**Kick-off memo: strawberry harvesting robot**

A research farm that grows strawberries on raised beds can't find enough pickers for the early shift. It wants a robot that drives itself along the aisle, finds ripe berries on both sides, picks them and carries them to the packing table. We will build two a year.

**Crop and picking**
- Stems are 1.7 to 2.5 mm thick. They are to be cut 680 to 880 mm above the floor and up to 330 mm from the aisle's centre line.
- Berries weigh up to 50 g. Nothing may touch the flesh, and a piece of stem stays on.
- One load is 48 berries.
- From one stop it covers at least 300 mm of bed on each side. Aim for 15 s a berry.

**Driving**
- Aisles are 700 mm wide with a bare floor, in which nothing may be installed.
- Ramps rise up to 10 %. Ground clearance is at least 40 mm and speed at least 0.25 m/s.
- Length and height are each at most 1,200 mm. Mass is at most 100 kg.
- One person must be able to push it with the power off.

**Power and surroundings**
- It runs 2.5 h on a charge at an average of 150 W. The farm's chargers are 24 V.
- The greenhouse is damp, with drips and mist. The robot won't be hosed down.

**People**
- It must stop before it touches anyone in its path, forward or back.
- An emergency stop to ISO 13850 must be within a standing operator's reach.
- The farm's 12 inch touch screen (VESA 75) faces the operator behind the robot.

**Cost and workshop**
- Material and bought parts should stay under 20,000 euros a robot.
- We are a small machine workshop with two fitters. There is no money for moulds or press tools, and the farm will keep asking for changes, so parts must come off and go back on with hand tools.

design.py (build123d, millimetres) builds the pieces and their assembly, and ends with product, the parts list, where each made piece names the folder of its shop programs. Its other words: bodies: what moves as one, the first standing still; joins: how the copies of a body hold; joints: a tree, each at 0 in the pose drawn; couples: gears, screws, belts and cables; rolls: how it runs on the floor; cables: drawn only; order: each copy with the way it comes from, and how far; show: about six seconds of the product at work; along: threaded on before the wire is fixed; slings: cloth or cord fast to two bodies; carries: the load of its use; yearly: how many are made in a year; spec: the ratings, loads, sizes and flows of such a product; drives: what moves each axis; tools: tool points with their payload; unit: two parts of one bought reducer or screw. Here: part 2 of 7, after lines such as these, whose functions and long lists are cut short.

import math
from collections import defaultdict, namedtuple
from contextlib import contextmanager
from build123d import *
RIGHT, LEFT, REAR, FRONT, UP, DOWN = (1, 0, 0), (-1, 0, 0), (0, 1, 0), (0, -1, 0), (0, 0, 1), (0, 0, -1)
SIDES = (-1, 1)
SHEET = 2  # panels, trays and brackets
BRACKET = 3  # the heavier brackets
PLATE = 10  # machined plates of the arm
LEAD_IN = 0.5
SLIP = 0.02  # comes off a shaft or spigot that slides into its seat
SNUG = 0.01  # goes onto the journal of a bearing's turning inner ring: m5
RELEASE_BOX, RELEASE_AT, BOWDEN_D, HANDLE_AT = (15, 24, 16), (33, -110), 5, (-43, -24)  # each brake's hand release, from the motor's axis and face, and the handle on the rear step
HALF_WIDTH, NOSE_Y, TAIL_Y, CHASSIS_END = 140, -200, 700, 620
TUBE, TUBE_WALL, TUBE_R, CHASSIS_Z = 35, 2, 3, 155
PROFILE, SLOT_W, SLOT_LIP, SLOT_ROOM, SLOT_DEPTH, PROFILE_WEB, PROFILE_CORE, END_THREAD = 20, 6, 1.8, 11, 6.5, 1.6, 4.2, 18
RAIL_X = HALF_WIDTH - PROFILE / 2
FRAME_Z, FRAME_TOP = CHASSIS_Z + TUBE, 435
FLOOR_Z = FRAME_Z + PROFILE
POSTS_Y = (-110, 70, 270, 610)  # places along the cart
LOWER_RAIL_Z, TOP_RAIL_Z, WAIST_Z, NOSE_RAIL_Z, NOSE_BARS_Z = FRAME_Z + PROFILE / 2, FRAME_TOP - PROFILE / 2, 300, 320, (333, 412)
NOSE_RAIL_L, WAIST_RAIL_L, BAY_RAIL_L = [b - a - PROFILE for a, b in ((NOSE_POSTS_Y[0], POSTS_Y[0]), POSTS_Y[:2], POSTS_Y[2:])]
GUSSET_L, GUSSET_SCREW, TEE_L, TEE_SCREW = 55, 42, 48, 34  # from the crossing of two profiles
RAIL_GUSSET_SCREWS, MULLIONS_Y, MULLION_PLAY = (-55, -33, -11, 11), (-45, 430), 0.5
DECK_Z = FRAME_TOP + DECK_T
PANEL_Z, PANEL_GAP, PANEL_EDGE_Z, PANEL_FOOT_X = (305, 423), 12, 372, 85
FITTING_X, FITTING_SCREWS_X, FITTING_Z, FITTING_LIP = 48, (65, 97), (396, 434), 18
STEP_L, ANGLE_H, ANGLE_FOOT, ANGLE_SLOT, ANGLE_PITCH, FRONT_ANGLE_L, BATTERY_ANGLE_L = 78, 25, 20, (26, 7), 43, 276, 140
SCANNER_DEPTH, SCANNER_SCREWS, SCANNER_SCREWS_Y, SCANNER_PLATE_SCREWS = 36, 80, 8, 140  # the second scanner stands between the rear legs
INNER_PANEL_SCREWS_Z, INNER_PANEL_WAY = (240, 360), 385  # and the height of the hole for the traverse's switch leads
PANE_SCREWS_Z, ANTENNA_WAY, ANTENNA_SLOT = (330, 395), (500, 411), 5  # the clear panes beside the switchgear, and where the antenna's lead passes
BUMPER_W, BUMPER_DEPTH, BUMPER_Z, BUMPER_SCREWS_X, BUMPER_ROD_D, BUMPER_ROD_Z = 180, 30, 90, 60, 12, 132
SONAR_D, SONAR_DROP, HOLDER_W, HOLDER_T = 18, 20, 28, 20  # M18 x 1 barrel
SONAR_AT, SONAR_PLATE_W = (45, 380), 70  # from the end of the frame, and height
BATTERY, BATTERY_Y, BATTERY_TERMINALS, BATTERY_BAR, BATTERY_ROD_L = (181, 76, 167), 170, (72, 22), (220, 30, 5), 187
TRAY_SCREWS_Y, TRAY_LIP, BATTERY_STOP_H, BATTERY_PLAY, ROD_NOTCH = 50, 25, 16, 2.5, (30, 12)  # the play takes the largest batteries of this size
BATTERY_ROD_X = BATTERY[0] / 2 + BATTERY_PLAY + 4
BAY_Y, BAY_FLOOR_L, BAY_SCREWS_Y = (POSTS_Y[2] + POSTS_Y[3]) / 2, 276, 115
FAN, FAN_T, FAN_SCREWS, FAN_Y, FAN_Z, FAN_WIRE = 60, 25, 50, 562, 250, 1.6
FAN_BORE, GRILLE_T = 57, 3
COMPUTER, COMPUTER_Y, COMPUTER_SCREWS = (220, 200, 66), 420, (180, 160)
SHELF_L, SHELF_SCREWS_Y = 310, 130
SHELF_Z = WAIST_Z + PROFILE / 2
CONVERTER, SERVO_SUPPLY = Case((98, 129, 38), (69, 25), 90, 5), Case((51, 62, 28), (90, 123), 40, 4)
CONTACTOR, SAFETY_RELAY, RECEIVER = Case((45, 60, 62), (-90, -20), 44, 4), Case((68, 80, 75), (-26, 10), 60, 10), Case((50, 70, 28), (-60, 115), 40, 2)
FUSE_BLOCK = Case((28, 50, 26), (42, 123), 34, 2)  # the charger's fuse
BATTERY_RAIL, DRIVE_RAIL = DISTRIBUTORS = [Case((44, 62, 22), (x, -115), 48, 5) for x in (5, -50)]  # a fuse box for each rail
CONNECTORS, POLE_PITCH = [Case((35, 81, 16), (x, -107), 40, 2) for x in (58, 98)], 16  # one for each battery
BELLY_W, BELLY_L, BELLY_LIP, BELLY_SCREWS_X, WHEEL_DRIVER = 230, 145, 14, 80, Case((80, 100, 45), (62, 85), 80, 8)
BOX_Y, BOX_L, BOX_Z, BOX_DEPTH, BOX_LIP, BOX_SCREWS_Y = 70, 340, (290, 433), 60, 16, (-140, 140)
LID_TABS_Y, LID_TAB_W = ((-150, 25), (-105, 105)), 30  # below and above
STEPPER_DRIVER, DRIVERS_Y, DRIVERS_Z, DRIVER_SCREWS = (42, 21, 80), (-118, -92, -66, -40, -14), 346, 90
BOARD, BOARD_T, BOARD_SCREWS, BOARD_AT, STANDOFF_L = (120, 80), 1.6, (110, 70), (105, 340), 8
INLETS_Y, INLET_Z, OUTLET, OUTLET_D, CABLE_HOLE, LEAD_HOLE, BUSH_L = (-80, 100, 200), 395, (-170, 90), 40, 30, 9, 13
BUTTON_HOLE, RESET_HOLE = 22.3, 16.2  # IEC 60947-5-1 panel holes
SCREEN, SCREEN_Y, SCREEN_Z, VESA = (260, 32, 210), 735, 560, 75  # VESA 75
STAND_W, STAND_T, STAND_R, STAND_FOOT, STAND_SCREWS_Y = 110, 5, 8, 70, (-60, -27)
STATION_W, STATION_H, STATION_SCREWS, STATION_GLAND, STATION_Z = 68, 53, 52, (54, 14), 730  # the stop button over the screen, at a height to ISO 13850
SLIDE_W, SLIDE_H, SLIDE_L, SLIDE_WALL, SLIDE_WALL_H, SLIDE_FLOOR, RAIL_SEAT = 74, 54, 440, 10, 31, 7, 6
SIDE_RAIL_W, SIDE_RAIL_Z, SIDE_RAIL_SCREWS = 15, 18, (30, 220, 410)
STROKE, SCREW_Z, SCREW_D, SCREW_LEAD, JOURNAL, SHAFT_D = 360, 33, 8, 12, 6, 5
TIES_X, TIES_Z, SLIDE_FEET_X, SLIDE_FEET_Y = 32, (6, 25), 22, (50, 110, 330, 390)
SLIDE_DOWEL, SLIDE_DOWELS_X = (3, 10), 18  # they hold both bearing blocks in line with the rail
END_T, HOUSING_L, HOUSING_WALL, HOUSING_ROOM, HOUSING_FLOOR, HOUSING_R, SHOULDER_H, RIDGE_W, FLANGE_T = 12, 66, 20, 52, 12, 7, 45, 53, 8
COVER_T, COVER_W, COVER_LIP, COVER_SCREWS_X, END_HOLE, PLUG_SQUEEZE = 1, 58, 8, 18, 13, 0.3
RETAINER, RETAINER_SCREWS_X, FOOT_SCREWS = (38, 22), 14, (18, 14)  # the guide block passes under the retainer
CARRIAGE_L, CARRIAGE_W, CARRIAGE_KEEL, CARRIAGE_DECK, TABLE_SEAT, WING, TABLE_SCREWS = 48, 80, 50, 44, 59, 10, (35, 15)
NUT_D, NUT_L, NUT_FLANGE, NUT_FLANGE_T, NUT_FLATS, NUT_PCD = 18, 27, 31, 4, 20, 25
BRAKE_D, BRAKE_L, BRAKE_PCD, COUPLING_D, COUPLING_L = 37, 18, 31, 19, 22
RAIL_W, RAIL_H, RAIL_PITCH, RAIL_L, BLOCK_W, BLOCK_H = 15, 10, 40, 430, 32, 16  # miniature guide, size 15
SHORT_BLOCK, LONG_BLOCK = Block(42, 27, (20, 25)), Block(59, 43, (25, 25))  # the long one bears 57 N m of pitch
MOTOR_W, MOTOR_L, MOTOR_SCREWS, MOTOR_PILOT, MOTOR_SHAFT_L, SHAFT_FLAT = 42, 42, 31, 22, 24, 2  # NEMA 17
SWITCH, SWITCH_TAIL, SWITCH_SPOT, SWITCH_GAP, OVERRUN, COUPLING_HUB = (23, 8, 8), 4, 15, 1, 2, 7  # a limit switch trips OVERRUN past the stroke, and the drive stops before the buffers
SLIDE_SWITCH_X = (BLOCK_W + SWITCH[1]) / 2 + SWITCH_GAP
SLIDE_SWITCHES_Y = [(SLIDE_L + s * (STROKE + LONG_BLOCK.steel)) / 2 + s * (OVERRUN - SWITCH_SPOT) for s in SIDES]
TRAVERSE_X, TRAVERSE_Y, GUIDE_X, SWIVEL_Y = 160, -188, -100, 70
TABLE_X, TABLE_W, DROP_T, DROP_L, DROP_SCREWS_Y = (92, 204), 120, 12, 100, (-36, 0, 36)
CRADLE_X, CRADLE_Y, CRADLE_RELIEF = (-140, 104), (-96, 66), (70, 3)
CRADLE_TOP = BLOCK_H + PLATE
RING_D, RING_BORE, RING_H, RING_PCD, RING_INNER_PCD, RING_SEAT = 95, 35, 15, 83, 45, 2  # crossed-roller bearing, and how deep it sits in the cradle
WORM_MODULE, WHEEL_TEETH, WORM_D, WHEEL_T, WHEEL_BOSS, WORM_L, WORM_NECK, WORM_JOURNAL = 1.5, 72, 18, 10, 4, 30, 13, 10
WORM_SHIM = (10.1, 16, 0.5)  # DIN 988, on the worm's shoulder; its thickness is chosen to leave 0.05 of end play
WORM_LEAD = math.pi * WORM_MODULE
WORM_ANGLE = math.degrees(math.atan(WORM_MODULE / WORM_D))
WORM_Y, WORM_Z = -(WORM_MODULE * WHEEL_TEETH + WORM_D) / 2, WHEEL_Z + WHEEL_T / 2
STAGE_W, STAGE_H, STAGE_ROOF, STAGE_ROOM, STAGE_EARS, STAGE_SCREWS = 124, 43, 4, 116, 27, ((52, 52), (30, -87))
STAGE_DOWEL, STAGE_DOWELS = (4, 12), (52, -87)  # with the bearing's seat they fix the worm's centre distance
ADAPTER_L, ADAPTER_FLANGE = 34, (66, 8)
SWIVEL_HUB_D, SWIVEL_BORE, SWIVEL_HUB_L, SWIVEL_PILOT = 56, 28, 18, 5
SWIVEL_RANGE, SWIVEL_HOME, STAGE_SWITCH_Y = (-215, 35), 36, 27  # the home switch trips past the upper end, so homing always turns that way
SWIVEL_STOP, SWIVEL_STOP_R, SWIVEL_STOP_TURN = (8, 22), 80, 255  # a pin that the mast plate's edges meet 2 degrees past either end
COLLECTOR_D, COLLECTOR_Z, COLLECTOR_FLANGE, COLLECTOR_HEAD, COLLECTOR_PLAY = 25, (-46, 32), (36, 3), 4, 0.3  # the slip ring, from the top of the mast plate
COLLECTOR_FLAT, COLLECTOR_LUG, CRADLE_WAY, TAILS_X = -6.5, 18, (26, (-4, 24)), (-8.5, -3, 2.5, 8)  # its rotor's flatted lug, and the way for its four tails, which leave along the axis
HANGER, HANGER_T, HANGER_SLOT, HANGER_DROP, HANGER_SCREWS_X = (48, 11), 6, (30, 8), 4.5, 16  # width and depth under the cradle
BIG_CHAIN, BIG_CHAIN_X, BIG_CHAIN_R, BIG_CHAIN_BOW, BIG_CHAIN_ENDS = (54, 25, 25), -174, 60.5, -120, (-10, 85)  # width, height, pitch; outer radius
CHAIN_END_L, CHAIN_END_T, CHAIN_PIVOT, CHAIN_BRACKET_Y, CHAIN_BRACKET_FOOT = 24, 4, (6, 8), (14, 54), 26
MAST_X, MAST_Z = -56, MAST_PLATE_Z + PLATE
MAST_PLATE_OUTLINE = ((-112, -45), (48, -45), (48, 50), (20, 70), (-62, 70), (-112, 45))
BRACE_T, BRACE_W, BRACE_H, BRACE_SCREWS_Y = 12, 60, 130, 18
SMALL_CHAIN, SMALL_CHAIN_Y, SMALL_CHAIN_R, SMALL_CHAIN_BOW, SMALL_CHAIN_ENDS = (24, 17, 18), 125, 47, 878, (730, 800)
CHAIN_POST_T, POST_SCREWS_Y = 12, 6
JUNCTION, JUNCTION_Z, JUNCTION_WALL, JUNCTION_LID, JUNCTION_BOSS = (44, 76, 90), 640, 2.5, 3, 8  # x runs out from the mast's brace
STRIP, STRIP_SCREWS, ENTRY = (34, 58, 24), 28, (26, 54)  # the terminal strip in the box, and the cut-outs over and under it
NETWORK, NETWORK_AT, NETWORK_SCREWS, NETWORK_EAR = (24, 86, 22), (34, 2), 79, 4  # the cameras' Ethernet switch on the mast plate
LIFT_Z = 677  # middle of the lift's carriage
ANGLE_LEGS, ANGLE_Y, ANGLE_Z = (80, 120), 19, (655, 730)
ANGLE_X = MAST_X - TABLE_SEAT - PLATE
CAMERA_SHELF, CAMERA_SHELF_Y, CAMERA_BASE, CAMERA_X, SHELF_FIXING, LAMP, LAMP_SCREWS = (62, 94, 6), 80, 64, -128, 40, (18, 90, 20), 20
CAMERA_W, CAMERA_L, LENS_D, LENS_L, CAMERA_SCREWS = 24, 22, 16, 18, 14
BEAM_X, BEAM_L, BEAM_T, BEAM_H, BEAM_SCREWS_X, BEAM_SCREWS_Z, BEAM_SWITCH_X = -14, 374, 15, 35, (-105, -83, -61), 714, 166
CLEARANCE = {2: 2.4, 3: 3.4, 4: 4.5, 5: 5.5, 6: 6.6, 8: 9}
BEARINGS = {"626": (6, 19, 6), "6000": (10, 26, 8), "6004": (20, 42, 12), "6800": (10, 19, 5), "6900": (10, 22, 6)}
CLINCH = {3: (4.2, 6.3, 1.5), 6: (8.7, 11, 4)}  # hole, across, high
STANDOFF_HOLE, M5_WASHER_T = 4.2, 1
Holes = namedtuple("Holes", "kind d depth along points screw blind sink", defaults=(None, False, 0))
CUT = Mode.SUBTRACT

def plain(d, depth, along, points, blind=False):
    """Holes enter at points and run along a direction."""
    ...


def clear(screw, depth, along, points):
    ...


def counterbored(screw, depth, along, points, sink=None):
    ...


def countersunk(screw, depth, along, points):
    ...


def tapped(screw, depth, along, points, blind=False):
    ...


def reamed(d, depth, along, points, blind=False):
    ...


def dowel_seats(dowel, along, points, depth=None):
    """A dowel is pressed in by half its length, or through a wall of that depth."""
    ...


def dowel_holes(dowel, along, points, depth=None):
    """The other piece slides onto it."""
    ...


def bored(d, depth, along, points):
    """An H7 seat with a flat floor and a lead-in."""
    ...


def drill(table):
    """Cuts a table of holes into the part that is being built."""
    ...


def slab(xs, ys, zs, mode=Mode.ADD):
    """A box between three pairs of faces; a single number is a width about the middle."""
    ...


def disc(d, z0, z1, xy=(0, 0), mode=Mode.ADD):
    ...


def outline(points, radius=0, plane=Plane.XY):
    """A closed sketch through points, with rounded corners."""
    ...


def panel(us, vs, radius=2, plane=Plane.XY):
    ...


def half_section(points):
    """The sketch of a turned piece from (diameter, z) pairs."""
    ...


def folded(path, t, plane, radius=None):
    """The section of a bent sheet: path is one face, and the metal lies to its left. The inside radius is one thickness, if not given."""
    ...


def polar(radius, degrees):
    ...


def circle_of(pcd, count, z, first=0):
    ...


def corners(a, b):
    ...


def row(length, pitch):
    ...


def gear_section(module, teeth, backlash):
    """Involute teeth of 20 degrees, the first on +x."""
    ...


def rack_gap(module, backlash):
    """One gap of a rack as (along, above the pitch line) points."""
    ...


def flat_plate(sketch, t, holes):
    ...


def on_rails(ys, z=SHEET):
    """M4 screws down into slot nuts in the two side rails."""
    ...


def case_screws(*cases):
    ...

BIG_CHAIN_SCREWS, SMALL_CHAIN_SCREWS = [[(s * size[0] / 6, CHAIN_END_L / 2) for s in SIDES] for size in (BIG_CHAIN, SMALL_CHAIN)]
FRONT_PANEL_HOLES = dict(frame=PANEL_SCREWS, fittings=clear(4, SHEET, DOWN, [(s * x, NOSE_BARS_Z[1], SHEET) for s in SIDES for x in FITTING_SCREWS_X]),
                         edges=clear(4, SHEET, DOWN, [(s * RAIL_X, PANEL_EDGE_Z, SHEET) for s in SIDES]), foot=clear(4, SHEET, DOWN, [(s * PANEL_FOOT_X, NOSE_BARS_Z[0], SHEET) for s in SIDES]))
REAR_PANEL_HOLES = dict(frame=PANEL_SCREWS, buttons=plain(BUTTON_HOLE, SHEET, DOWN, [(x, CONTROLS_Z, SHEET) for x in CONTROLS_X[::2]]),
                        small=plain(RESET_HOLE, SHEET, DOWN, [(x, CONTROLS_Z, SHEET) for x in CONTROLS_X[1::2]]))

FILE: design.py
def make_front_panel():
    half = [(HALF_WIDTH, PANEL_Z[0]), (HALF_WIDTH, FITTING_Z[1]), (FITTING_X + PANEL_GAP, FITTING_Z[1]), (FITTING_X + PANEL_GAP, PANEL_Z[1])]
    return flat_plate(outline(half + [(-x, z) for x, z in half[::-1]], 2), SHEET, FRONT_PANEL_HOLES)


def make_rear_panel():
    return flat_plate(panel(2 * HALF_WIDTH, (PANEL_Z[0], FITTING_Z[1])), SHEET, REAR_PANEL_HOLES)


def fitting_holes(side):
    return dict(panel=clear(4, SHEET, DOWN, [(side * x, NOSE_BARS_Z[1], SHEET) for x in FITTING_SCREWS_X]), frame=clear(5, SHEET, DOWN, [(side * RAIL_X, TOP_RAIL_Z, SHEET)]))


LEFT_FITTING_HOLES, RIGHT_FITTING_HOLES = map(fitting_holes, SIDES)


def make_right_fitting():
    """Clamps the front panel; the lip stiffens it."""
    with BuildPart() as fitting:
        path = [(FITTING_Z[0], 0), (FITTING_Z[1], 0), (FITTING_Z[1], FITTING_LIP)]
        extrude(folded(path, SHEET, Plane.YZ.offset(FITTING_X)), HALF_WIDTH - FITTING_X)
        drill(RIGHT_FITTING_HOLES)
    return fitting.part


def make_left_fitting():
    return mirror(make_right_fitting(), Plane.YZ)


STEP_FITTING_HOLES = dict(bar=clear(4, SHEET, DOWN, [(x - FITTING_X, 0, SHEET) for x in FITTING_SCREWS_X]))


def make_step_fitting():
    return flat_plate(panel((0, HALF_WIDTH - FITTING_X), PROFILE), SHEET, STEP_FITTING_HOLES)


SONAR_PLATE_HOLES = dict(frame=clear(5, SHEET, DOWN, [(PROFILE / 2, z, SHEET) for z in NOSE_BARS_Z]), sonar=plain(SONAR_D + 0.3, SHEET, DOWN, [(*SONAR_AT, SHEET)]))


def make_sonar_plate():
    low, high = NOSE_BARS_Z[0] - PROFILE / 2, FITTING_Z[1]
    points = [(0, low), (PROFILE, low), (SONAR_PLATE_W, SONAR_AT[1] - SONAR_D), (SONAR_PLATE_W, high), (0, high)]
    return flat_plate(outline(points, 3), SHEET, SONAR_PLATE_HOLES)


# Gussets are drawn flat about the crossing of the two profiles that they tie.
CORNER_GUSSET_HOLES = dict(frame=clear(4, SHEET, DOWN, [(0, 0, SHEET), (GUSSET_SCREW, 0, SHEET), (0, GUSSET_SCREW, SHEET)]))
TEE_GUSSET_HOLES = dict(rail=clear(4, SHEET, DOWN, [(s * TEE_SCREW, 0, SHEET) for s in SIDES]), tip=clear(4, SHEET, DOWN, [(0, TEE_SCREW, SHEET)]))
RAIL_GUSSET_HOLES = dict(rail=clear(4, SHEET, DOWN, [(u, 0, SHEET) for u in RAIL_GUSSET_SCREWS]), tip=clear(4, SHEET, DOWN, [(0, -TEE_SCREW, SHEET)]))


def make_rail_gusset():
    half, ends = PROFILE / 2, (RAIL_GUSSET_SCREWS[0] - PROFILE / 2, RAIL_GUSSET_SCREWS[-1] + PROFILE / 2)
    return flat_plate(outline([(ends[0], half), (ends[0], -half), (-half, -TEE_L), (half, -TEE_L), (ends[1], -half), (ends[1], half)], 2), SHEET, RAIL_GUSSET_HOLES)


def make_corner_gusset():
    half = PROFILE / 2
    return flat_plate(outline([(-half, -half), (GUSSET_L, -half), (GUSSET_L, half), (half, GUSSET_L), (-half, GUSSET_L)], 2), SHEET, CORNER_GUSSET_HOLES)


def make_tee_gusset():
    side = [(TEE_L, -PROFILE / 2), (TEE_L, PROFILE / 4), (PROFILE / 4, TEE_L)]
    return flat_plate(outline(side + [(-x, y) for x, y in side[::-1]], 2), SHEET, TEE_GUSSET_HOLES)


STEP_SCREWS_Y = [s * (STEP_L - PROFILE) / 2 for s in SIDES]
FRONT_STEP_HOLES = dict(rails=on_rails(STEP_SCREWS_Y), scanner=clear(4, SHEET, UP, [(s * SCANNER_SCREWS / 2, SCANNER_SCREWS_Y, 0) for s in SIDES]))
REAR_STEP_HOLES = dict(rails=on_rails(STEP_SCREWS_Y[:1]), legs=clear(5, SHEET, DOWN, [(s * RAIL_X, STEP_SCREWS_Y[1], SHEET) for s in SIDES]),
                       handle=plain(RESET_HOLE, SHEET, DOWN, [(*HANDLE_AT, SHEET)]))
SCANNER_PLATE_HOLES = dict(bar=clear(4, SHEET, DOWN, [(s * SCANNER_PLATE_SCREWS / 2, (PROFILE - SCANNER_DEPTH) / 2, SHEET) for s in SIDES]), scanner=FRONT_STEP_HOLES["scanner"])


def make_front_step():
    return flat_plate(panel(2 * HALF_WIDTH, STEP_L), SHEET, FRONT_STEP_HOLES)


def make_scanner_plate():
    """Lies on the rear legs' cross member, with the scanner flush with the frame."""
    return flat_plate(panel(SCANNER_PLATE_SCREWS + PROFILE, SCANNER_DEPTH), SHEET, SCANNER_PLATE_HOLES)


def make_rear_step():
    with BuildPart() as step:
        extrude(panel(2 * HALF_WIDTH, STEP_L), SHEET)
        with BuildSketch():
            with GridLocations(2 * ANGLE_PITCH, 1, 3, 1):
                RectangleRounded(60, 30, 5)
        extrude(amount=SHEET, mode=CUT)
        drill(REAR_STEP_HOLES)
    return step.part


def slotted_angle(length, holes, foot=((ANGLE_FOOT, 0),)):
    """Along x; the upright stands on y = 0 and the foot runs toward +y."""
    with BuildPart() as angle:
        extrude(folded([(0, ANGLE_H), (0, 0), *foot], SHEET, Plane.YZ), length / 2, both=True)
        with BuildSketch(Plane.XZ):
            with Locations(*[(x, ANGLE_H - 9) for x in row(length - ANGLE_SLOT[0], ANGLE_PITCH)]):
                SlotOverall(*ANGLE_SLOT)
        extrude(amount=-SHEET, mode=CUT)
        drill(holes)
    return angle.part


FRONT_ANGLE_HOLES = dict(rails=on_rails([PROFILE / 2]))
BATTERY_ANGLE_HOLES = dict(rails=clear(4, SHEET, DOWN, [(s * TRAY_SCREWS_Y, PROFILE / 2, SHEET) for s in SIDES]))


def make_front_angle():
    return slotted_angle(FRONT_ANGLE_L, FRONT_ANGLE_HOLES)


def make_battery_angle():
    """Its foot runs in to the batteries and turns up as two stops, one on each side of the rod."""
    stop = HALF_WIDTH - BATTERY[0] / 2 - BATTERY_PLAY
    with BuildPart() as angle:
        add(slotted_angle(BATTERY_ANGLE_L, BATTERY_ANGLE_HOLES, ((stop, 0), (stop, BATTERY_STOP_H))))
        slab(ROD_NOTCH[0], (stop - ROD_NOTCH[1], stop), (0, BATTERY_STOP_H), CUT)
    return angle.part


BUMPER_BRACKET_HOLES = dict(
    bar=clear(5, BRACKET, UP, [(s * BUMPER_SCREWS_X, (PROFILE - BUMPER_DEPTH) / 2, -BRACKET) for s in SIDES]),
    left=clear(5, BRACKET, RIGHT, [(-BUMPER_W / 2, 0, BUMPER_ROD_Z - CHASSIS_Z)]), right=clear(5, BRACKET, LEFT, [(BUMPER_W / 2, 0, BUMPER_ROD_Z - CHASSIS_Z)]))


def make_bumper_bracket():
    with BuildPart() as bracket:
        path = [(BUMPER_W / 2, BUMPER_Z - CHASSIS_Z), (BUMPER_W / 2, 0), (-BUMPER_W / 2, 0), (-BUMPER_W / 2, BUMPER_Z - CHASSIS_Z)]
        extrude(folded(path, BRACKET, Plane.XZ), BUMPER_DEPTH / 2, both=True)
        drill(BUMPER_BRACKET_HOLES)
    return bracket.part


BUMPER_ROD_L = BUMPER_W - 2 * BRACKET
BUMPER_ROD_HOLES = dict(start=tapped(5, 12, UP, [(0, 0, 0)], True), end=tapped(5, 12, DOWN, [(0, 0, BUMPER_ROD_L)], True))


def make_bumper_rod():
    with BuildPart() as rod:
        disc(BUMPER_ROD_D, 0, BUMPER_ROD_L)
        drill(BUMPER_ROD_HOLES)
    return rod.part


SONAR_HOLDER_HOLES = dict(rod=plain(BUMPER_ROD_D + 0.2, HOLDER_W, LEFT, [(HOLDER_W / 2, 0, 0)]), sonar=plain(SONAR_D + 0.5, HOLDER_T, REAR, [(0, -HOLDER_T / 2, -SONAR_DROP)]),
                          lock=tapped(4, HOLDER_T / 2, REAR, [(0, -HOLDER_T / 2, 0)]))


def make_sonar_holder():
    """Turns on the bumper rod to aim the front sonar."""
    with BuildPart() as holder:
        slab(HOLDER_W, HOLDER_T, (-SONAR_DROP - HOLDER_W / 2, BUMPER_ROD_D))
        drill(SONAR_HOLDER_HOLES)
    return holder.part


BATTERY_TRAY_HOLES = dict(rails=on_rails([-TRAY_SCREWS_Y, TRAY_SCREWS_Y]), rods=plain(CLINCH[6][0], SHEET, UP, [(s * BATTERY_ROD_X, 0, 0) for s in SIDES]))


def make_battery_tray():
    half = BATTERY[1] + BATTERY_PLAY + SHEET
    with BuildPart() as tray:
        extrude(folded([(-half, TRAY_LIP), (-half, 0), (half, 0), (half, TRAY_LIP)], SHEET, Plane.YZ), HALF_WIDTH, both=True)
        drill(BATTERY_TRAY_HOLES)
    return tray.part


def make_battery_bar():
    """Holds both batteries down along their joint; its slots are open, so it slides off when the nuts are slackened."""
    length, width, t = BATTERY_BAR
    with BuildPart() as bar:
        with BuildSketch():
            add(panel(length, width, 4))
            with Locations(*[(s * BATTERY_ROD_X, -width / 2) for s in SIDES]):
                SlotCenterToCenter(width, CLEARANCE[6], rotation=90, mode=CUT)
        extrude(amount=t)
    return bar.part


BAY_FLOOR_HOLES = dict(rails=on_rails([-BAY_SCREWS_Y, BAY_SCREWS_Y]), computer=clear(4, SHEET, UP, [(x, y + COMPUTER_Y - BAY_Y, 0) for x, y in corners(*COMPUTER_SCREWS)]))
SHELF_HOLES = dict(rails=on_rails([-SHELF_SCREWS_Y, SHELF_SCREWS_Y]), cases=case_screws(CONVERTER, SERVO_SUPPLY, CONTACTOR, SAFETY_RELAY, RECEIVER, FUSE_BLOCK, *DISTRIBUTORS, *CONNECTORS))


def make_bay_floor():
    return flat_plate(panel(2 * HALF_WIDTH, BAY_FLOOR_L), SHEET, BAY_FLOOR_HOLES)


def make_shelf():
    """It is notched for the two mullions."""
    with BuildPart() as shelf:
        with BuildSketch():
            add(panel(2 * HALF_WIDTH, SHELF_L))
            with Locations(*[(s * RAIL_X, MULLIONS_Y[1] - BAY_Y) for s in SIDES]):
                Rectangle(PROFILE + 2 * MULLION_PLAY, PROFILE + 2 * MULLION_PLAY, mode=CUT)
        extrude(amount=SHEET)
        drill(SHELF_HOLES)
    return shelf.part


BAY_PANEL_HOLES = dict(rails=clear(4, SHEET, DOWN, [(s * BAY_SCREWS_Y, z, SHEET) for s in SIDES for z in (LOWER_RAIL_Z, WAIST_Z)]),
                       fan=clear(4, SHEET, DOWN, [(FAN_Y - BAY_Y + u, FAN_Z + v, SHEET) for u, v in corners(FAN_SCREWS, FAN_SCREWS)]),
                       air=plain(FAN_BORE, SHEET, DOWN, [(FAN_Y - BAY_Y, FAN_Z, SHEET)]),
                       gusset=clear(4, SHEET, DOWN, [(u, LOWER_RAIL_Z + v, SHEET) for holes in TEE_GUSSET_HOLES.values() for u, v, _ in holes.points]))


def make_bay_panel():
    return flat_plate(panel(BAY_RAIL_L, (FRAME_Z, SHELF_Z)), SHEET, BAY_PANEL_HOLES)


BAY_PANE_HOLES = dict(posts=clear(4, SHEET, DOWN, [(y - BAY_Y, z, SHEET) for y in POSTS_Y[2:] for z in PANE_SCREWS_Z]),
                      gusset=clear(4, SHEET, DOWN, [(MULLIONS_Y[1] - BAY_Y + u, TOP_RAIL_Z - v, SHEET) for u, v, _ in CORNER_GUSSET_HOLES["frame"].points]))


def make_bay_pane():
    """Keeps spray off the switchgear. Its slot is open at the top, so it comes off past the antenna's lead."""
    with BuildPart() as pane:
        with BuildSketch():
            add(panel(BAY_RAIL_L + 2 * PROFILE, (SHELF_Z, FITTING_Z[1])))
            with Locations((ANTENNA_WAY[0] - BAY_Y, FRAME_TOP)):
                SlotCenterToCenter(2 * (FRAME_TOP - ANTENNA_WAY[1]), ANTENNA_SLOT, rotation=90, mode=CUT)
        extrude(amount=SHEET)
        drill(BAY_PANE_HOLES)
    return pane.part


INNER_PANEL_HOLES = dict(posts=clear(4, SHEET, UP, [(y, z, 0) for y in POSTS_Y[:2] for z in INNER_PANEL_SCREWS_Z]),
                         leads=plain(LEAD_HOLE, SHEET, UP, [(TRAVERSE_Y + SLIDE_L / 2, INNER_PANEL_WAY, 0)]))


def make_inner_panel():
    """Closes the front bay on the right, behind its posts."""
    return flat_plate(panel((POSTS_Y[0] - PROFILE / 2, POSTS_Y[1] + PROFILE / 2), (FLOOR_Z + SHEET, FRAME_TOP - PROFILE)), SHEET, INNER_PANEL_HOLES)


WHEEL_DRIVERS = [WHEEL_DRIVER._replace(at=(s * WHEEL_DRIVER.at[0], WHEEL_DRIVER.at[1] - PROFILE / 2)) for s in SIDES]
BELLY_TRAY_HOLES = dict(bar=clear(4, SHEET, DOWN, [(s * BELLY_SCREWS_X, 0, SHEET) for s in SIDES]), cases=case_screws(*WHEEL_DRIVERS))


def make_belly_tray():
    half = BELLY_W / 2
    with BuildPart() as tray:
        extrude(folded([(-half, BELLY_LIP), (-half, 0), (half, 0), (half, BELLY_LIP)], SHEET, Plane.XZ.offset(PROFILE / 2)), -BELLY_L)
        drill(BELLY_TRAY_HOLES)
    return tray.part


# The driver box hangs on the left side: x = 0 is the frame's face, z is the height above the floor.
LID_SCREWS = [(y, z - s * (BOX_LIP - 5)) for s, z, tabs in zip(SIDES, BOX_Z, LID_TABS_Y) for y in tabs]
BOARD_POSTS = [(BOARD_AT[0] + y, BOARD_AT[1] + z) for y, z in corners(*BOARD_SCREWS)]
DRIVER_POSTS = [(y, DRIVERS_Z + s * DRIVER_SCREWS / 2) for y in DRIVERS_Y for s in SIDES]
DRIVER_BOX_HOLES = dict(
    top_rail=clear(4, SHEET, RIGHT, [(-SHEET, y, TOP_RAIL_Z) for y in BOX_SCREWS_Y]),
    waist=clear(4, SHEET, RIGHT, [(-SHEET, BOX_SCREWS_Y[0], WAIST_Z)]),
    standoffs=plain(STANDOFF_HOLE, SHEET, LEFT, [(0, y, z) for y, z in BOARD_POSTS + DRIVER_POSTS]),
    lid=plain(CLINCH[3][0], SHEET, LEFT, [(SHEET - BOX_DEPTH, y, z) for y, z in LID_SCREWS]),
    inlets=plain(CABLE_HOLE, SHEET, LEFT, [(0, y - BOX_Y, INLET_Z) for y in INLETS_Y]),
    outlet=plain(OUTLET_D + 2, SHEET, DOWN, [(OUTLET[0] + HALF_WIDTH, OUTLET[1] - BOX_Y, BOX_Z[1])]))


def make_driver_box():
    """Each lip is cut back to two tabs, so that a driver reaches the screws behind it."""
    low, high = BOX_Z
    with BuildPart() as box:
        path = [(-BOX_DEPTH, low + BOX_LIP), (-BOX_DEPTH, low), (0, low), (0, high), (-BOX_DEPTH, high), (-BOX_DEPTH, high - BOX_LIP)]
        extrude(folded(path, SHEET, Plane.XZ), BOX_L / 2, both=True)
        for lip, tabs in zip(((low, low + BOX_LIP), (high - BOX_LIP, high)), LID_TABS_Y):
            ends = [-BOX_L, *[y + s * LID_TAB_W / 2 for y in tabs for s in SIDES], BOX_L]
            for gap in zip(ends[::2], ends[1::2]):
                slab((-BOX_DEPTH, 3 * SHEET - BOX_DEPTH), gap, lip, CUT)
        drill(DRIVER_BOX_HOLES)
    return box.part


BOX_LID_HOLES = dict(box=clear(3, SHEET, RIGHT, [(-BOX_DEPTH - SHEET, y, z) for y, z in LID_SCREWS]))


def make_box_lid():
    half, face = BOX_L / 2 + 2 * SHEET, -BOX_DEPTH - SHEET
    with BuildPart() as lid:
        extrude(folded([(-4, half), (face, half), (face, -half), (-4, -half)], SHEET, Plane.XY.offset(BOX_Z[0])), BOX_Z[1] - BOX_Z[0])
        with BuildSketch(Plane.YZ.offset(face)):  # vents over the drivers
            with Locations(*[(y, DRIVERS_Z + s * 22) for y in DRIVERS_Y for s in SIDES]):
                SlotOverall(34, 5, rotation=90)
        extrude(amount=SHEET, mode=CUT)
        drill(BOX_LID_HOLES)
    return lid.part


MOTION_BOARD_HOLES = dict(posts=Holes("plain", 3.2, BOARD_T, DOWN, [(x, y, BOARD_T) for x, y in corners(*BOARD_SCREWS)], 3))


def make_motion_board():
    return flat_plate(panel(*BOARD), BOARD_T, MOTION_BOARD_HOLES)


STATION_UP, STAND_SHOULDER = STATION_Z - DECK_Z, SCREEN_Z - DECK_Z + VESA / 2 + 12
SCREEN_STAND_HOLES = dict(deck=clear(4, STAND_T, DOWN, [(s * VESA / 2, y, STAND_T) for s in SIDES for y in STAND_SCREWS_Y]),
                          screen=clear(4, STAND_T, REAR, [(x, -STAND_T, SCREEN_Z - DECK_Z + z) for x, z in corners(VESA, VESA)]),
                          station=tapped(4, STAND_T, FRONT, [(s * STATION_SCREWS / 2, 0, STATION_UP - s * STATION_SCREWS / 2) for s in SIDES]))


def make_screen_stand():
    """Its neck rises behind the screen and carries the upper stop button."""
    top = STATION_UP + STATION_W / 2
    with BuildPart() as stand:
        extrude(folded([(-STAND_FOOT, 0), (0, 0), (0, top)], STAND_T, Plane.YZ, STAND_R), STAND_W / 2, both=True)
        for s in SIDES:
            extrude(panel((s * STATION_W / 2, s * STAND_W), (STAND_SHOULDER, 2 * top), 10, Plane.XZ), STAND_T, mode=CUT)
        drill(SCREEN_STAND_HOLES)
    return stand.part


# ---------------------------------------------------------------- Screw slide (traverse and lift)

TIES = [(s * TIES_X, z) for s in SIDES for z in TIES_Z]
SLIDE_DOWELS = [(s * SLIDE_DOWELS_X, SLIDE_FLOOR / 2) for s in SIDES]
SLIDE_BODY_HOLES = dict(
    start_dowels=dowel_seats(SLIDE_DOWEL, REAR, [(x, 0, z) for x, z in SLIDE_DOWELS]), end_dowels=dowel_seats(SLIDE_DOWEL, FRONT, [(x, SLIDE_L, z) for x, z in SLIDE_DOWELS]),
    side_rail=tapped(3, 7, LEFT, [(SLIDE_W / 2, y, SIDE_RAIL_Z) for y in SIDE_RAIL_SCREWS], True),
    start=tapped(4, 15, REAR, [(x, 0, z) for x, z in TIES], True), end=tapped(4, 18, FRONT, [(x, SLIDE_L, z) for x, z in TIES], True),
    rail=tapped(3, RAIL_SEAT, DOWN, [(0, SLIDE_L / 2 + y, RAIL_SEAT) for y in row(RAIL_L, RAIL_PITCH)]),
    feet=clear(4, SLIDE_FLOOR, DOWN, [(s * SLIDE_FEET_X, y, SLIDE_FLOOR) for y in SLIDE_FEET_Y for s in SIDES]),
    switches=tapped(3, SLIDE_FLOOR, DOWN, [(SLIDE_SWITCH_X, y, SLIDE_FLOOR) for y in SLIDE_SWITCHES_Y]),
    leads=plain(LEAD_HOLE, SLIDE_FLOOR, DOWN, [(SLIDE_FEET_X, SLIDE_L / 2, SLIDE_FLOOR)]))


CHANNEL_W, RAIL_SEAT_W = SLIDE_W - 2 * SLIDE_WALL, RAIL_W + 0.2


def make_slide_body():
    """A channel with a seat for the rail."""
    with BuildPart() as body:
        slab(SLIDE_W, (0, SLIDE_L), (0, SLIDE_WALL_H))
        slab(CHANNEL_W, (0, SLIDE_L), (SLIDE_FLOOR, SLIDE_WALL_H), CUT)
        slab(RAIL_SEAT_W, (0, SLIDE_L), (RAIL_SEAT, SLIDE_FLOOR), CUT)
        drill(SLIDE_BODY_HOLES)
    return body.part


SIDE_RAIL_HOLES = dict(body=countersunk(3, SHEET, DOWN, [(y, 0, SHEET) for y in SIDE_RAIL_SCREWS]))


def make_side_rail():
    """The bright strip along one wall of a slide."""
    return flat_plate(panel((0, SLIDE_L), SIDE_RAIL_W, 0), SHEET, SIDE_RAIL_HOLES)


RIDGE_Z = SLIDE_H - COVER_T
SCREW_SEAT, SCREW_BEARING_W = BEARINGS["626"][1:]
END_BLOCK_HOLES = dict(
    ties=counterbored(4, END_T, REAR, [(x, -END_T, z) for x, z in TIES]), foot=tapped(5, END_T, REAR, [(s * FOOT_SCREWS[0], -END_T, FOOT_SCREWS[1]) for s in SIDES]),
    spindle=plain(END_HOLE, END_T, FRONT, [(0, 0, SCREW_Z)]), bearing=bored(SCREW_SEAT, SCREW_BEARING_W + 2, FRONT, [(0, 0, SCREW_Z)]),
    dowels=dowel_holes(SLIDE_DOWEL, FRONT, [(x, 0, z) for x, z in SLIDE_DOWELS]),
    cover=tapped(3, 6, DOWN, [(s * COVER_SCREWS_X, -END_T / 2, RIDGE_Z) for s in SIDES], True))


def make_end_block():
    """Carries the floating bearing."""
    with BuildPart() as block:
        slab(SLIDE_W, (-END_T, 0), (0, SHOULDER_H))
        slab(RIDGE_W, (-END_T, 0), (0, RIDGE_Z))
        drill(END_BLOCK_HOLES)
    return block.part


BRAKE_SCREWS = [(x, z + SCREW_Z) for x, z, _ in circle_of(BRAKE_PCD, 3, 0, 90)]
BEARING_HOUSING_HOLES = dict(
    ties=clear(4, HOUSING_L / 2, REAR, [(x, 0, z) for x, z in TIES]), ties_far=plain(5, HOUSING_L / 2, FRONT, [(x, HOUSING_L, z) for x, z in TIES], True),
    nut=plain(15, HOUSING_WALL, REAR, [(0, 0, SCREW_Z)]), bearings=bored(SCREW_SEAT, 2 * SCREW_BEARING_W, REAR, [(0, 0, SCREW_Z)]),
    dowels=dowel_holes(SLIDE_DOWEL, REAR, [(x, 0, z) for x, z in SLIDE_DOWELS]),
    retainer=tapped(3, 6, REAR, [(s * RETAINER_SCREWS_X, 0, SCREW_Z) for s in SIDES], True),
    brake=tapped(3, HOUSING_WALL, REAR, [(x, 0, z) for x, z in BRAKE_SCREWS]),
    cover=tapped(3, 6, DOWN, [(s * COVER_SCREWS_X, HOUSING_WALL / 2, RIDGE_Z) for s in SIDES], True),
    lead=plain(6, HOUSING_FLOOR, DOWN, [(0, HOUSING_WALL + BRAKE_L / 2, HOUSING_FLOOR)]))


def make_bearing_housing():
    """Its wall holds the pair of fixed bearings; the brake and the coupling lie in the room behind."""
    with BuildPart() as housing:
        slab(SLIDE_W, (0, HOUSING_L), (0, SHOULDER_H))
        slab(RIDGE_W, (0, HOUSING_WALL), (0, RIDGE_Z))
        extrude(panel(HOUSING_ROOM, (HOUSING_WALL, 2 * HOUSING_L), HOUSING_R, Plane.XY.offset(HOUSING_FLOOR)), SLIDE_H, mode=CUT)
        drill(BEARING_HOUSING_HOLES)
    return housing.part

MOTOR_FLANGE_HOLES = dict(
    ties=clear(4, FLANGE_T, FRONT, [(x, FLANGE_T, z) for x, z in TIES]), pilot=bored(MOTOR_PILOT, FLANGE_T, FRONT, [(0, FLANGE_T, SCREW_Z)]),
    motor=counterbored(3, FLANGE_T, REAR, [(x, 0, SCREW_Z + z) for x, z in corners(MOTOR_SCREWS, MOTOR_SCREWS)], 4))


def make_motor_flange():
    with BuildPart() as flange:
        slab(SLIDE_W, (0, FLANGE_T), (0, SLIDE_H + 1))
        drill(MOTOR_FLANGE_HOLES)
    return flange.part


BEARING_RETAINER_HOLES = dict(screws=clear(3, SHEET, DOWN, [(s * RETAINER_SCREWS_X, 0, SHEET) for s in SIDES]), spindle=plain(15, SHEET, DOWN, [(0, 0, SHEET)]))


def make_bearing_retainer():
    return flat_plate(panel(*RETAINER, 4), SHEET, BEARING_RETAINER_HOLES)


BLOCK_TOP = RAIL_SEAT + BLOCK_H
NUT_SCREWS = [polar(NUT_PCD / 2, turn) for turn in (30, 150, 210, 330)]
SLIDE_CARRIAGE_HOLES = dict(
    block=clear(3, CARRIAGE_DECK - BLOCK_TOP, DOWN, [(x, y, CARRIAGE_DECK) for y, x in corners(*LONG_BLOCK.screws)]),
    table=tapped(4, 8, DOWN, [(x, y, TABLE_SEAT) for x, y in corners(2 * TABLE_SCREWS[0], 2 * TABLE_SCREWS[1])], True),
    nut=reamed(NUT_D, CARRIAGE_L, REAR, [(0, -CARRIAGE_L / 2, SCREW_Z)]), flange=tapped(3, 7, REAR, [(x, -CARRIAGE_L / 2, SCREW_Z + z) for x, z in NUT_SCREWS], True))


def make_slide_carriage():
    """Its two wings rise on either side of the cover."""
    with BuildPart() as carriage:
        slab(CARRIAGE_KEEL, CARRIAGE_L, (BLOCK_TOP, CARRIAGE_DECK))
        slab(CARRIAGE_W, CARRIAGE_L, (SLIDE_WALL_H + 2, TABLE_SEAT))
        slab(CARRIAGE_W - 2 * WING, CARRIAGE_L, (CARRIAGE_DECK, TABLE_SEAT), CUT)
        drill(SLIDE_CARRIAGE_HOLES)
    return carriage.part


SLIDE_COVER_HOLES = dict(ends=clear(3, COVER_T, DOWN, [(s * COVER_SCREWS_X, y, SLIDE_H) for s in SIDES for y in (-END_T / 2, SLIDE_L + HOUSING_WALL / 2)]))


def make_slide_cover():
    half, low = COVER_W / 2, SLIDE_H - COVER_LIP
    with BuildPart() as cover:
        extrude(folded([(half, low), (half, SLIDE_H), (-half, SLIDE_H), (-half, low)], COVER_T, Plane.XZ.offset(END_T)), -(END_T + SLIDE_L + HOUSING_L - LEAD_IN))
        drill(SLIDE_COVER_HOLES)
    return cover.part


# ---------------------------------------------------------------- Traverse table and worm swivel: x and y from the swivel axis

DROP_X, DROP_H = TABLE_X[0] + DROP_T / 2, TABLE_SEAT - CRADLE_TOP
TRAVERSE_TABLE_HOLES = dict(carriage=counterbored(4, PLATE, DOWN, [(TRAVERSE_X + x, y, PLATE) for x, y in corners(2 * TABLE_SCREWS[0], 2 * TABLE_SCREWS[1])]),
                            drop=counterbored(5, PLATE, DOWN, [(DROP_X, y, PLATE) for y in DROP_SCREWS_Y]))
DROP_PLATE_HOLES = dict(through=clear(5, DROP_H, DOWN, [(0, y, DROP_H) for y in DROP_SCREWS_Y]))


def make_traverse_table():
    return flat_plate(panel(TABLE_X, TABLE_W, 0), PLATE, TRAVERSE_TABLE_HOLES)


def make_drop_plate():
    return flat_plate(panel(DROP_T, DROP_L, 0), DROP_H, DROP_PLATE_HOLES)


STAGE_FEET = [(s * x, y) for x, y in STAGE_SCREWS for s in SIDES]
CHAIN_BRACKET_SCREWS = [(CRADLE_X[0] + 16, y) for y in (CHAIN_BRACKET_Y[0] + 10, CHAIN_BRACKET_Y[1] - 10)]
STAGE_PINS = [(s * STAGE_DOWELS[0], STAGE_DOWELS[1]) for s in SIDES]
CRADLE_SLOT, CRADLE_SLOT_R = (COLLECTOR_D + 3, (-(COLLECTOR_D + COLLECTOR_PLAY) / 2, COLLECTOR_FLAT + COLLECTOR_PLAY / 2)), 3
CRADLE_HOLES = dict(
    block=counterbored(3, PLATE, DOWN, [(GUIDE_X + x, y, PLATE) for y, x in corners(*LONG_BLOCK.screws)], 5),
    bearing=bored(RING_D, RING_SEAT, DOWN, [(0, 0, PLATE)]), dowels=dowel_seats(STAGE_DOWEL, DOWN, [(x, y, PLATE) for x, y in STAGE_PINS]),
    drop=tapped(5, PLATE, DOWN, [(DROP_X, y, PLATE) for y in DROP_SCREWS_Y]), ring=tapped(4, PLATE - RING_SEAT, DOWN, circle_of(RING_PCD, 8, PLATE - RING_SEAT)),
    stage=tapped(4, PLATE, DOWN, [(x, y, PLATE) for x, y in STAGE_FEET]), bracket=tapped(4, PLATE, DOWN, [(x, y, PLATE) for x, y in CHAIN_BRACKET_SCREWS]),
    hanger=tapped(3, 7, FRONT, [(s * HANGER_SCREWS_X, CRADLE_Y[1], PLATE / 2) for s in SIDES], True))


def make_cradle():
    """Hangs between the slide's table and the second rail; the slip ring's tails bend down through its window, and the slot keeps the rotor from turning."""
    with BuildPart() as cradle:
        extrude(panel(CRADLE_X, CRADLE_Y, 0), PLATE)
        disc(CRADLE_RELIEF[0], PLATE - CRADLE_RELIEF[1], PLATE, mode=CUT)
        for opening in (CRADLE_WAY, CRADLE_SLOT):
            extrude(panel(*opening, CRADLE_SLOT_R), PLATE, mode=CUT)
        drill(CRADLE_HOLES)
    return cradle.part


CABLE_HANGER_HOLES = dict(cradle=clear(3, HANGER_T, DOWN, [(s * HANGER_SCREWS_X, PLATE / 2, HANGER_T) for s in SIDES]))


def make_cable_hanger():
    """Hangs on the cradle's rear edge and carries the arm's four cables clear of the deck."""
    with BuildPart() as hanger:
        with BuildSketch():
            add(panel(HANGER[0], (-HANGER[1], PLATE), 3))
            with Locations((0, -HANGER_DROP)):
                SlotOverall(*HANGER_SLOT, mode=CUT)
        extrude(amount=HANGER_T)
        fillet([edge for face in hanger.faces().filter_by(Axis.Z) for wire in face.inner_wires() for edge in wire.edges()], 1)
        drill(CABLE_HANGER_HOLES)
    return hanger.part


CHAIN_SHELF_Z = 2 * BIG_CHAIN_R - BIG_CHAIN[1] - CRADLE_TOP
CHAIN_BRACKET_HOLES = dict(cradle=clear(4, BRACKET, DOWN, [(x, y, BRACKET) for x, y in CHAIN_BRACKET_SCREWS]),
                           chain=clear(3, BRACKET, UP, [(BIG_CHAIN_X + x, BIG_CHAIN_ENDS[1] - SWIVEL_Y + y, CHAIN_SHELF_Z - BRACKET) for x, y in BIG_CHAIN_SCREWS]))


def make_chain_bracket():
    wall = CRADLE_X[0]
    with BuildPart() as bracket:
        path = [(BIG_CHAIN_X - BIG_CHAIN[0] / 2, CHAIN_SHELF_Z - BRACKET), (wall - BRACKET + 1, CHAIN_SHELF_Z - BRACKET), (wall - BRACKET + 1, 0), (wall + CHAIN_BRACKET_FOOT, 0)]
        extrude(folded(path, BRACKET, Plane.XZ.offset(-CHAIN_BRACKET_Y[0])), CHAIN_BRACKET_Y[0] - CHAIN_BRACKET_Y[1])
        drill(CHAIN_BRACKET_HOLES)
    return bracket.part


WORM_SEAT, WORM_BEARING_W = BEARINGS["6000"][1:]
STAGE_SWITCH_Z = STAGE_H - SWITCH[1] / 2
SWIVEL_HOUSING_HOLES = dict(
    feet=counterbored(4, STAGE_H, DOWN, [(x, y, STAGE_H) for x, y in STAGE_FEET], 6),
    worm=bored(WORM_SEAT, STAGE_W, RIGHT, [(-STAGE_W / 2, WORM_Y, WORM_Z)]),
    adapter=tapped(4, 9, RIGHT, [(-STAGE_W / 2, WORM_Y + s * STAGE_EARS, WORM_Z) for s in SIDES], True),
    cap=tapped(4, 9, LEFT, [(STAGE_W / 2, WORM_Y + s * STAGE_EARS, WORM_Z) for s in SIDES], True),
    dowels=dowel_holes(STAGE_DOWEL, UP, [(x, y, 0) for x, y in STAGE_PINS]),
    stop=dowel_seats(SWIVEL_STOP, DOWN, [(*[round(v, 1) for v in polar(SWIVEL_STOP_R, SWIVEL_STOP_TURN)], STAGE_H)])._replace(depth=PLATE + 0.5),
    switch=tapped(3, 6, RIGHT, [(-STAGE_W / 2, STAGE_SWITCH_Y, STAGE_SWITCH_Z)], True))


def make_swivel_housing():
    """A lid over the bearing and worm wheel, with one bore along its front for the worm and both its bearings."""
    with BuildPart() as housing:
        slab(STAGE_W, (CRADLE_Y[0], STAGE_W / 2), (0, STAGE_H))
        disc(STAGE_ROOM, 0, STAGE_H - STAGE_ROOF, mode=CUT)
        disc(SWIVEL_HUB_D + 1, 0, STAGE_H, mode=CUT)
        drill(SWIVEL_HOUSING_HOLES)
    return housing.part


WORM_TIP, WORM_SHOULDER, WORM_STUB = WORM_D + 2 * WORM_MODULE, STAGE_W / 2 - WORM_BEARING_W, 9
WORM_FIT, WORM_SHIM_AT = WORM_JOURNAL + SNUG, WORM_SHOULDER - WORM_SHIM[2]
WORM_BLANK = [(0, -STAGE_W / 2 - WORM_STUB), (SHAFT_D - 1, -STAGE_W / 2 - WORM_STUB), (SHAFT_D, LEAD_IN - STAGE_W / 2 - WORM_STUB), (SHAFT_D, -STAGE_W / 2),
              (WORM_JOURNAL - 1, -STAGE_W / 2), (WORM_FIT, LEAD_IN - STAGE_W / 2), (WORM_FIT, -WORM_SHOULDER), (WORM_NECK, -WORM_SHOULDER), (WORM_NECK, -WORM_L / 2),
              (WORM_TIP, -WORM_L / 2), (WORM_TIP, WORM_L / 2), (WORM_NECK, WORM_L / 2), (WORM_NECK, WORM_SHIM_AT), (WORM_FIT, WORM_SHIM_AT),
              (WORM_FIT, STAGE_W / 2 - LEAD_IN), (WORM_JOURNAL - 1, STAGE_W / 2), (0, STAGE_W / 2)]
WORM_BACKLASH, WORM_FLAT_END = 0.1, -STAGE_W / 2 - 1


def make_worm():
    """One start, right hand; a groove faces +x at z = 0. The coupling's set screw bears on the flat."""
    with BuildPart() as turn:
        with BuildLine() as path:
            Helix(WORM_LEAD, WORM_LEAD, WORM_D / 2)
        sweep(outline([(WORM_D / 2 + h, z) for z, h in rack_gap(WORM_MODULE, WORM_BACKLASH)], plane=Plane.XZ), path.line, is_frenet=True)
    with BuildPart() as worm:
        revolve(half_section(WORM_BLANK), Axis.Z)
        for k in range(-4, 4):
            with Locations((0, 0, k * WORM_LEAD)):
                add(turn.part, mode=CUT)
        slab(SHAFT_D, (SHAFT_FLAT, SHAFT_D), (-STAGE_W, WORM_FLAT_END), CUT)
    return worm.part


WORM_WHEEL_TIP = WORM_MODULE * (WHEEL_TEETH + 2)
WORM_WHEEL_BLANK = [(RING_BORE, 0), (SWIVEL_HUB_D, 0), (SWIVEL_HUB_D, WHEEL_BOSS), (WORM_WHEEL_TIP, WHEEL_BOSS), (WORM_WHEEL_TIP, WHEEL_BOSS + WHEEL_T),
                    (RING_BORE + 1, WHEEL_BOSS + WHEEL_T), (RING_BORE, WHEEL_BOSS + WHEEL_T - LEAD_IN)]
WORM_WHEEL_HOLES = dict(ring=clear(4, WHEEL_BOSS + WHEEL_T, DOWN, circle_of(RING_INNER_PCD, 8, WHEEL_BOSS + WHEEL_T)))


def make_worm_wheel():
    """It runs in grease. Its teeth are helical and have no throat"""
    twist = math.degrees(WHEEL_T * math.tan(math.radians(WORM_ANGLE)) / (WORM_MODULE * WHEEL_TEETH / 2))
    teeth = Location((0, 0, WHEEL_BOSS), -twist / 2) * gear_section(WORM_MODULE, WHEEL_TEETH, WORM_BACKLASH)
    with BuildPart() as wheel:
        add(Solid.extrude_linear_with_rotation(teeth, (0, 0, WHEEL_BOSS), (0, 0, WHEEL_T), twist))
        disc(SWIVEL_HUB_D, 0, WHEEL_BOSS)
        revolve(half_section([(0, 0), WORM_WHEEL_BLANK[0], *WORM_WHEEL_BLANK[:-3:-1], (0, WHEEL_BOSS + WHEEL_T)]), Axis.Z, mode=CUT)
        drill(WORM_WHEEL_HOLES)
    return wheel.part


HUB_SPIGOT, HUB_FOOT, HUB_HEAD = RING_BORE - SLIP, -WHEEL_T - WHEEL_BOSS - SWIVEL_PILOT, SWIVEL_HUB_L + SWIVEL_PILOT
SWIVEL_HUB = [(SWIVEL_BORE + 2, HUB_FOOT), (HUB_SPIGOT - 1, HUB_FOOT), (HUB_SPIGOT, HUB_FOOT + LEAD_IN), (HUB_SPIGOT, 0), (SWIVEL_HUB_D, 0), (SWIVEL_HUB_D, SWIVEL_HUB_L), (HUB_SPIGOT, SWIVEL_HUB_L),
              (HUB_SPIGOT, HUB_HEAD - LEAD_IN), (HUB_SPIGOT - 1, HUB_HEAD), (SWIVEL_BORE + 2, HUB_HEAD), (SWIVEL_BORE, HUB_HEAD - 1), (SWIVEL_BORE, HUB_FOOT + 1)]
HUB_PIN = [round(v, 1) for v in polar(RING_INNER_PCD / 2, 22.5)]
SWIVEL_HUB_HOLES = dict(ring=counterbored(4, SWIVEL_HUB_L, DOWN, circle_of(RING_INNER_PCD, 4, SWIVEL_HUB_L)), mast=clear(4, SWIVEL_HUB_L, DOWN, circle_of(RING_INNER_PCD, 4, SWIVEL_HUB_L, 45)),
                        dowel=dowel_seats(STAGE_DOWEL, DOWN, [(*HUB_PIN, SWIVEL_HUB_L)]))


def make_swivel_hub():
    """Four screws fix it and the worm wheel to the bearing while all can be seen; its dowel then clocks the mast plate for the other four."""
    with BuildPart() as hub:
        revolve(half_section(SWIVEL_HUB), Axis.Z)
        drill(SWIVEL_HUB_HOLES)
    return hub.part


WORM_CAP_HOLES = dict(ears=clear(4, BRACKET, DOWN, [(s * STAGE_EARS, 0, BRACKET) for s in SIDES]), shaft=plain(20, BRACKET, DOWN, [(0, 0, BRACKET)]))


def make_worm_cap():
    return flat_plate(panel(ADAPTER_FLANGE[0], 36, 5), BRACKET, WORM_CAP_HOLES)


COUPLING_LOCKS = (COUPLING_HUB / 2, COUPLING_L - COUPLING_HUB / 2)
MOTOR_ADAPTER_HOLES = dict(
    ears=clear(4, ADAPTER_FLANGE[1], DOWN, [(s * STAGE_EARS, 0, ADAPTER_FLANGE[1]) for s in SIDES]),
    motor=counterbored(3, ADAPTER_L, UP, [(x, y, 0) for x, y in corners(MOTOR_SCREWS, MOTOR_SCREWS)], 3),
    pilot=reamed(MOTOR_PILOT, ADAPTER_L, DOWN, [(0, 0, ADAPTER_L)]), keys=plain(5, MOTOR_W / 2, FRONT, [(0, MOTOR_W / 2, 1 + z) for z in COUPLING_LOCKS]))


def make_motor_adapter():
    """Houses the worm's coupling, with two holes for its set screws, and retains the left bearing."""
    with BuildPart() as adapter:
        slab(ADAPTER_FLANGE[0], MOTOR_W, (0, ADAPTER_FLANGE[1]))
        slab(MOTOR_W, MOTOR_W, (0, ADAPTER_L))
        drill(MOTOR_ADAPTER_HOLES)
    return adapter.part


# ---------------------------------------------------------------- Mast

SMALL_CHAIN_X = MAST_X - TABLE_SEAT + SMALL_CHAIN_R  # middle of its bow
CHAIN_POST_X = SMALL_CHAIN_X + SMALL_CHAIN_R + CHAIN_POST_T / 2
CHAIN_POST_H = SMALL_CHAIN_ENDS[1] - MAST_Z
HOME_MARK = Vector(-(STAGE_W + SWITCH[2]) / 2, STAGE_SWITCH_Y - SWITCH_SPOT, PLATE).rotate(Axis.Z, -SWIVEL_HOME)
MAST_PLATE_HOLES = dict(
    target=tapped(5, PLATE, DOWN, [tuple(round(v, 1) for v in HOME_MARK)]),
    ring=clear(4, PLATE, DOWN, circle_of(RING_INNER_PCD, 4, PLATE, 45)), pilot=bored(RING_BORE, PLATE, UP, [(0, 0, 0)]),
    dowel=dowel_holes(STAGE_DOWEL, UP, [(*HUB_PIN, 0)]), slip_ring=tapped(3, PLATE, DOWN, circle_of(RING_INNER_PCD, 2, PLATE, 90)),
    network=tapped(3, PLATE, DOWN, [(NETWORK_AT[0], NETWORK_AT[1] + s * NETWORK_SCREWS / 2, PLATE) for s in SIDES]),
    mast=counterbored(5, PLATE, UP, [(MAST_X - FOOT_SCREWS[1], s * FOOT_SCREWS[0], 0) for s in SIDES]),
    brace=counterbored(5, PLATE, UP, [(MAST_X + BRACE_T / 2, s * BRACE_SCREWS_Y, 0) for s in SIDES]),
    post=counterbored(4, PLATE, UP, [(CHAIN_POST_X, SMALL_CHAIN_Y - SWIVEL_Y + s * POST_SCREWS_Y, 0) for s in SIDES]))


def make_mast_plate():
    return flat_plate(outline(MAST_PLATE_OUTLINE, 6), PLATE, MAST_PLATE_HOLES)


MAST_BRACE_HOLES = dict(foot=tapped(5, 13, UP, [(0, s * BRACE_SCREWS_Y, 0) for s in SIDES], True),
                        slide=tapped(4, BRACE_T, RIGHT, [(-BRACE_T / 2, s * SLIDE_FEET_X, END_T + z) for s in SIDES for z in SLIDE_FEET_Y[:2]]),
                        box=tapped(3, BRACE_T, LEFT, [(BRACE_T / 2, s * STRIP_SCREWS / 2, JUNCTION_Z - MAST_Z) for s in SIDES]))
CHAIN_POST_HOLES = dict(foot=tapped(4, 12, UP, [(0, s * POST_SCREWS_Y, 0) for s in SIDES], True),
                        chain=clear(3, CHAIN_POST_T, LEFT, [(CHAIN_POST_T / 2, y, CHAIN_POST_H - z) for y, z in SMALL_CHAIN_SCREWS]))


def make_mast_brace():
    return flat_plate(panel(BRACE_T, BRACE_W, 0), BRACE_H, MAST_BRACE_HOLES)


def make_chain_post():
    return flat_plate(panel(CHAIN_POST_T, SMALL_CHAIN[0], 0), CHAIN_POST_H, CHAIN_POST_HOLES)


# ---------------------------------------------------------------- Head

ANGLE_L = ANGLE_Z[1] - ANGLE_Z[0]
LIFT_ANGLE_HOLES = dict(
    carriage=clear(4, PLATE, RIGHT, [(0, SWIVEL_Y - ANGLE_Y + y, LIFT_Z - ANGLE_Z[0] + z) for y, z in corners(2 * TABLE_SCREWS[0], 2 * TABLE_SCREWS[1])]),
    chain=clear(3, PLATE, RIGHT, [(0, SMALL_CHAIN_Y - ANGLE_Y + y, SMALL_CHAIN_ENDS[0] - ANGLE_Z[0] - z) for y, z in SMALL_CHAIN_SCREWS]),
    beam=tapped(5, PLATE, REAR, [(x - ANGLE_X, 0, BEAM_SCREWS_Z - ANGLE_Z[0]) for x in BEAM_SCREWS_X]),
    shelf=tapped(4, 12, DOWN, [(PLATE / 2, CAMERA_SHELF_Y - ANGLE_Y + s * SHELF_FIXING / 2, ANGLE_L) for s in SIDES], True))


def make_lift_angle():
    """Wraps round the mast; its origin is the outer corner."""
    with BuildPart() as angle:
        slab((0, ANGLE_LEGS[0]), (0, PLATE), (0, ANGLE_L))
        slab((0, PLATE), (0, ANGLE_LEGS[1]), (0, ANGLE_L))
        drill(LIFT_ANGLE_HOLES)
    return angle.part


SHELF_BACK = ANGLE_X + PLATE
LAMP_X = LAMP[0] / 2 - CAMERA_SHELF[0]
CAMERA_SHELF_HOLES = dict(
    angle=clear(4, CAMERA_SHELF[2], DOWN, [(-PLATE / 2, s * SHELF_FIXING / 2, CAMERA_SHELF[2]) for s in SIDES]),
    cameras=clear(3, CAMERA_SHELF[2], UP, [(CAMERA_X - SHELF_BACK - CAMERA_L / 2, s * CAMERA_BASE / 2 + t * CAMERA_SCREWS / 2, 0) for s in SIDES for t in SIDES]),
    lamp=clear(3, CAMERA_SHELF[2], DOWN, [(LAMP_X, s * LAMP_SCREWS / 2, CAMERA_SHELF[2]) for s in SIDES]))


def make_camera_shelf():
    return flat_plate(panel((-CAMERA_SHELF[0], 0), CAMERA_SHELF[1], 3), CAMERA_SHELF[2], CAMERA_SHELF_HOLES)
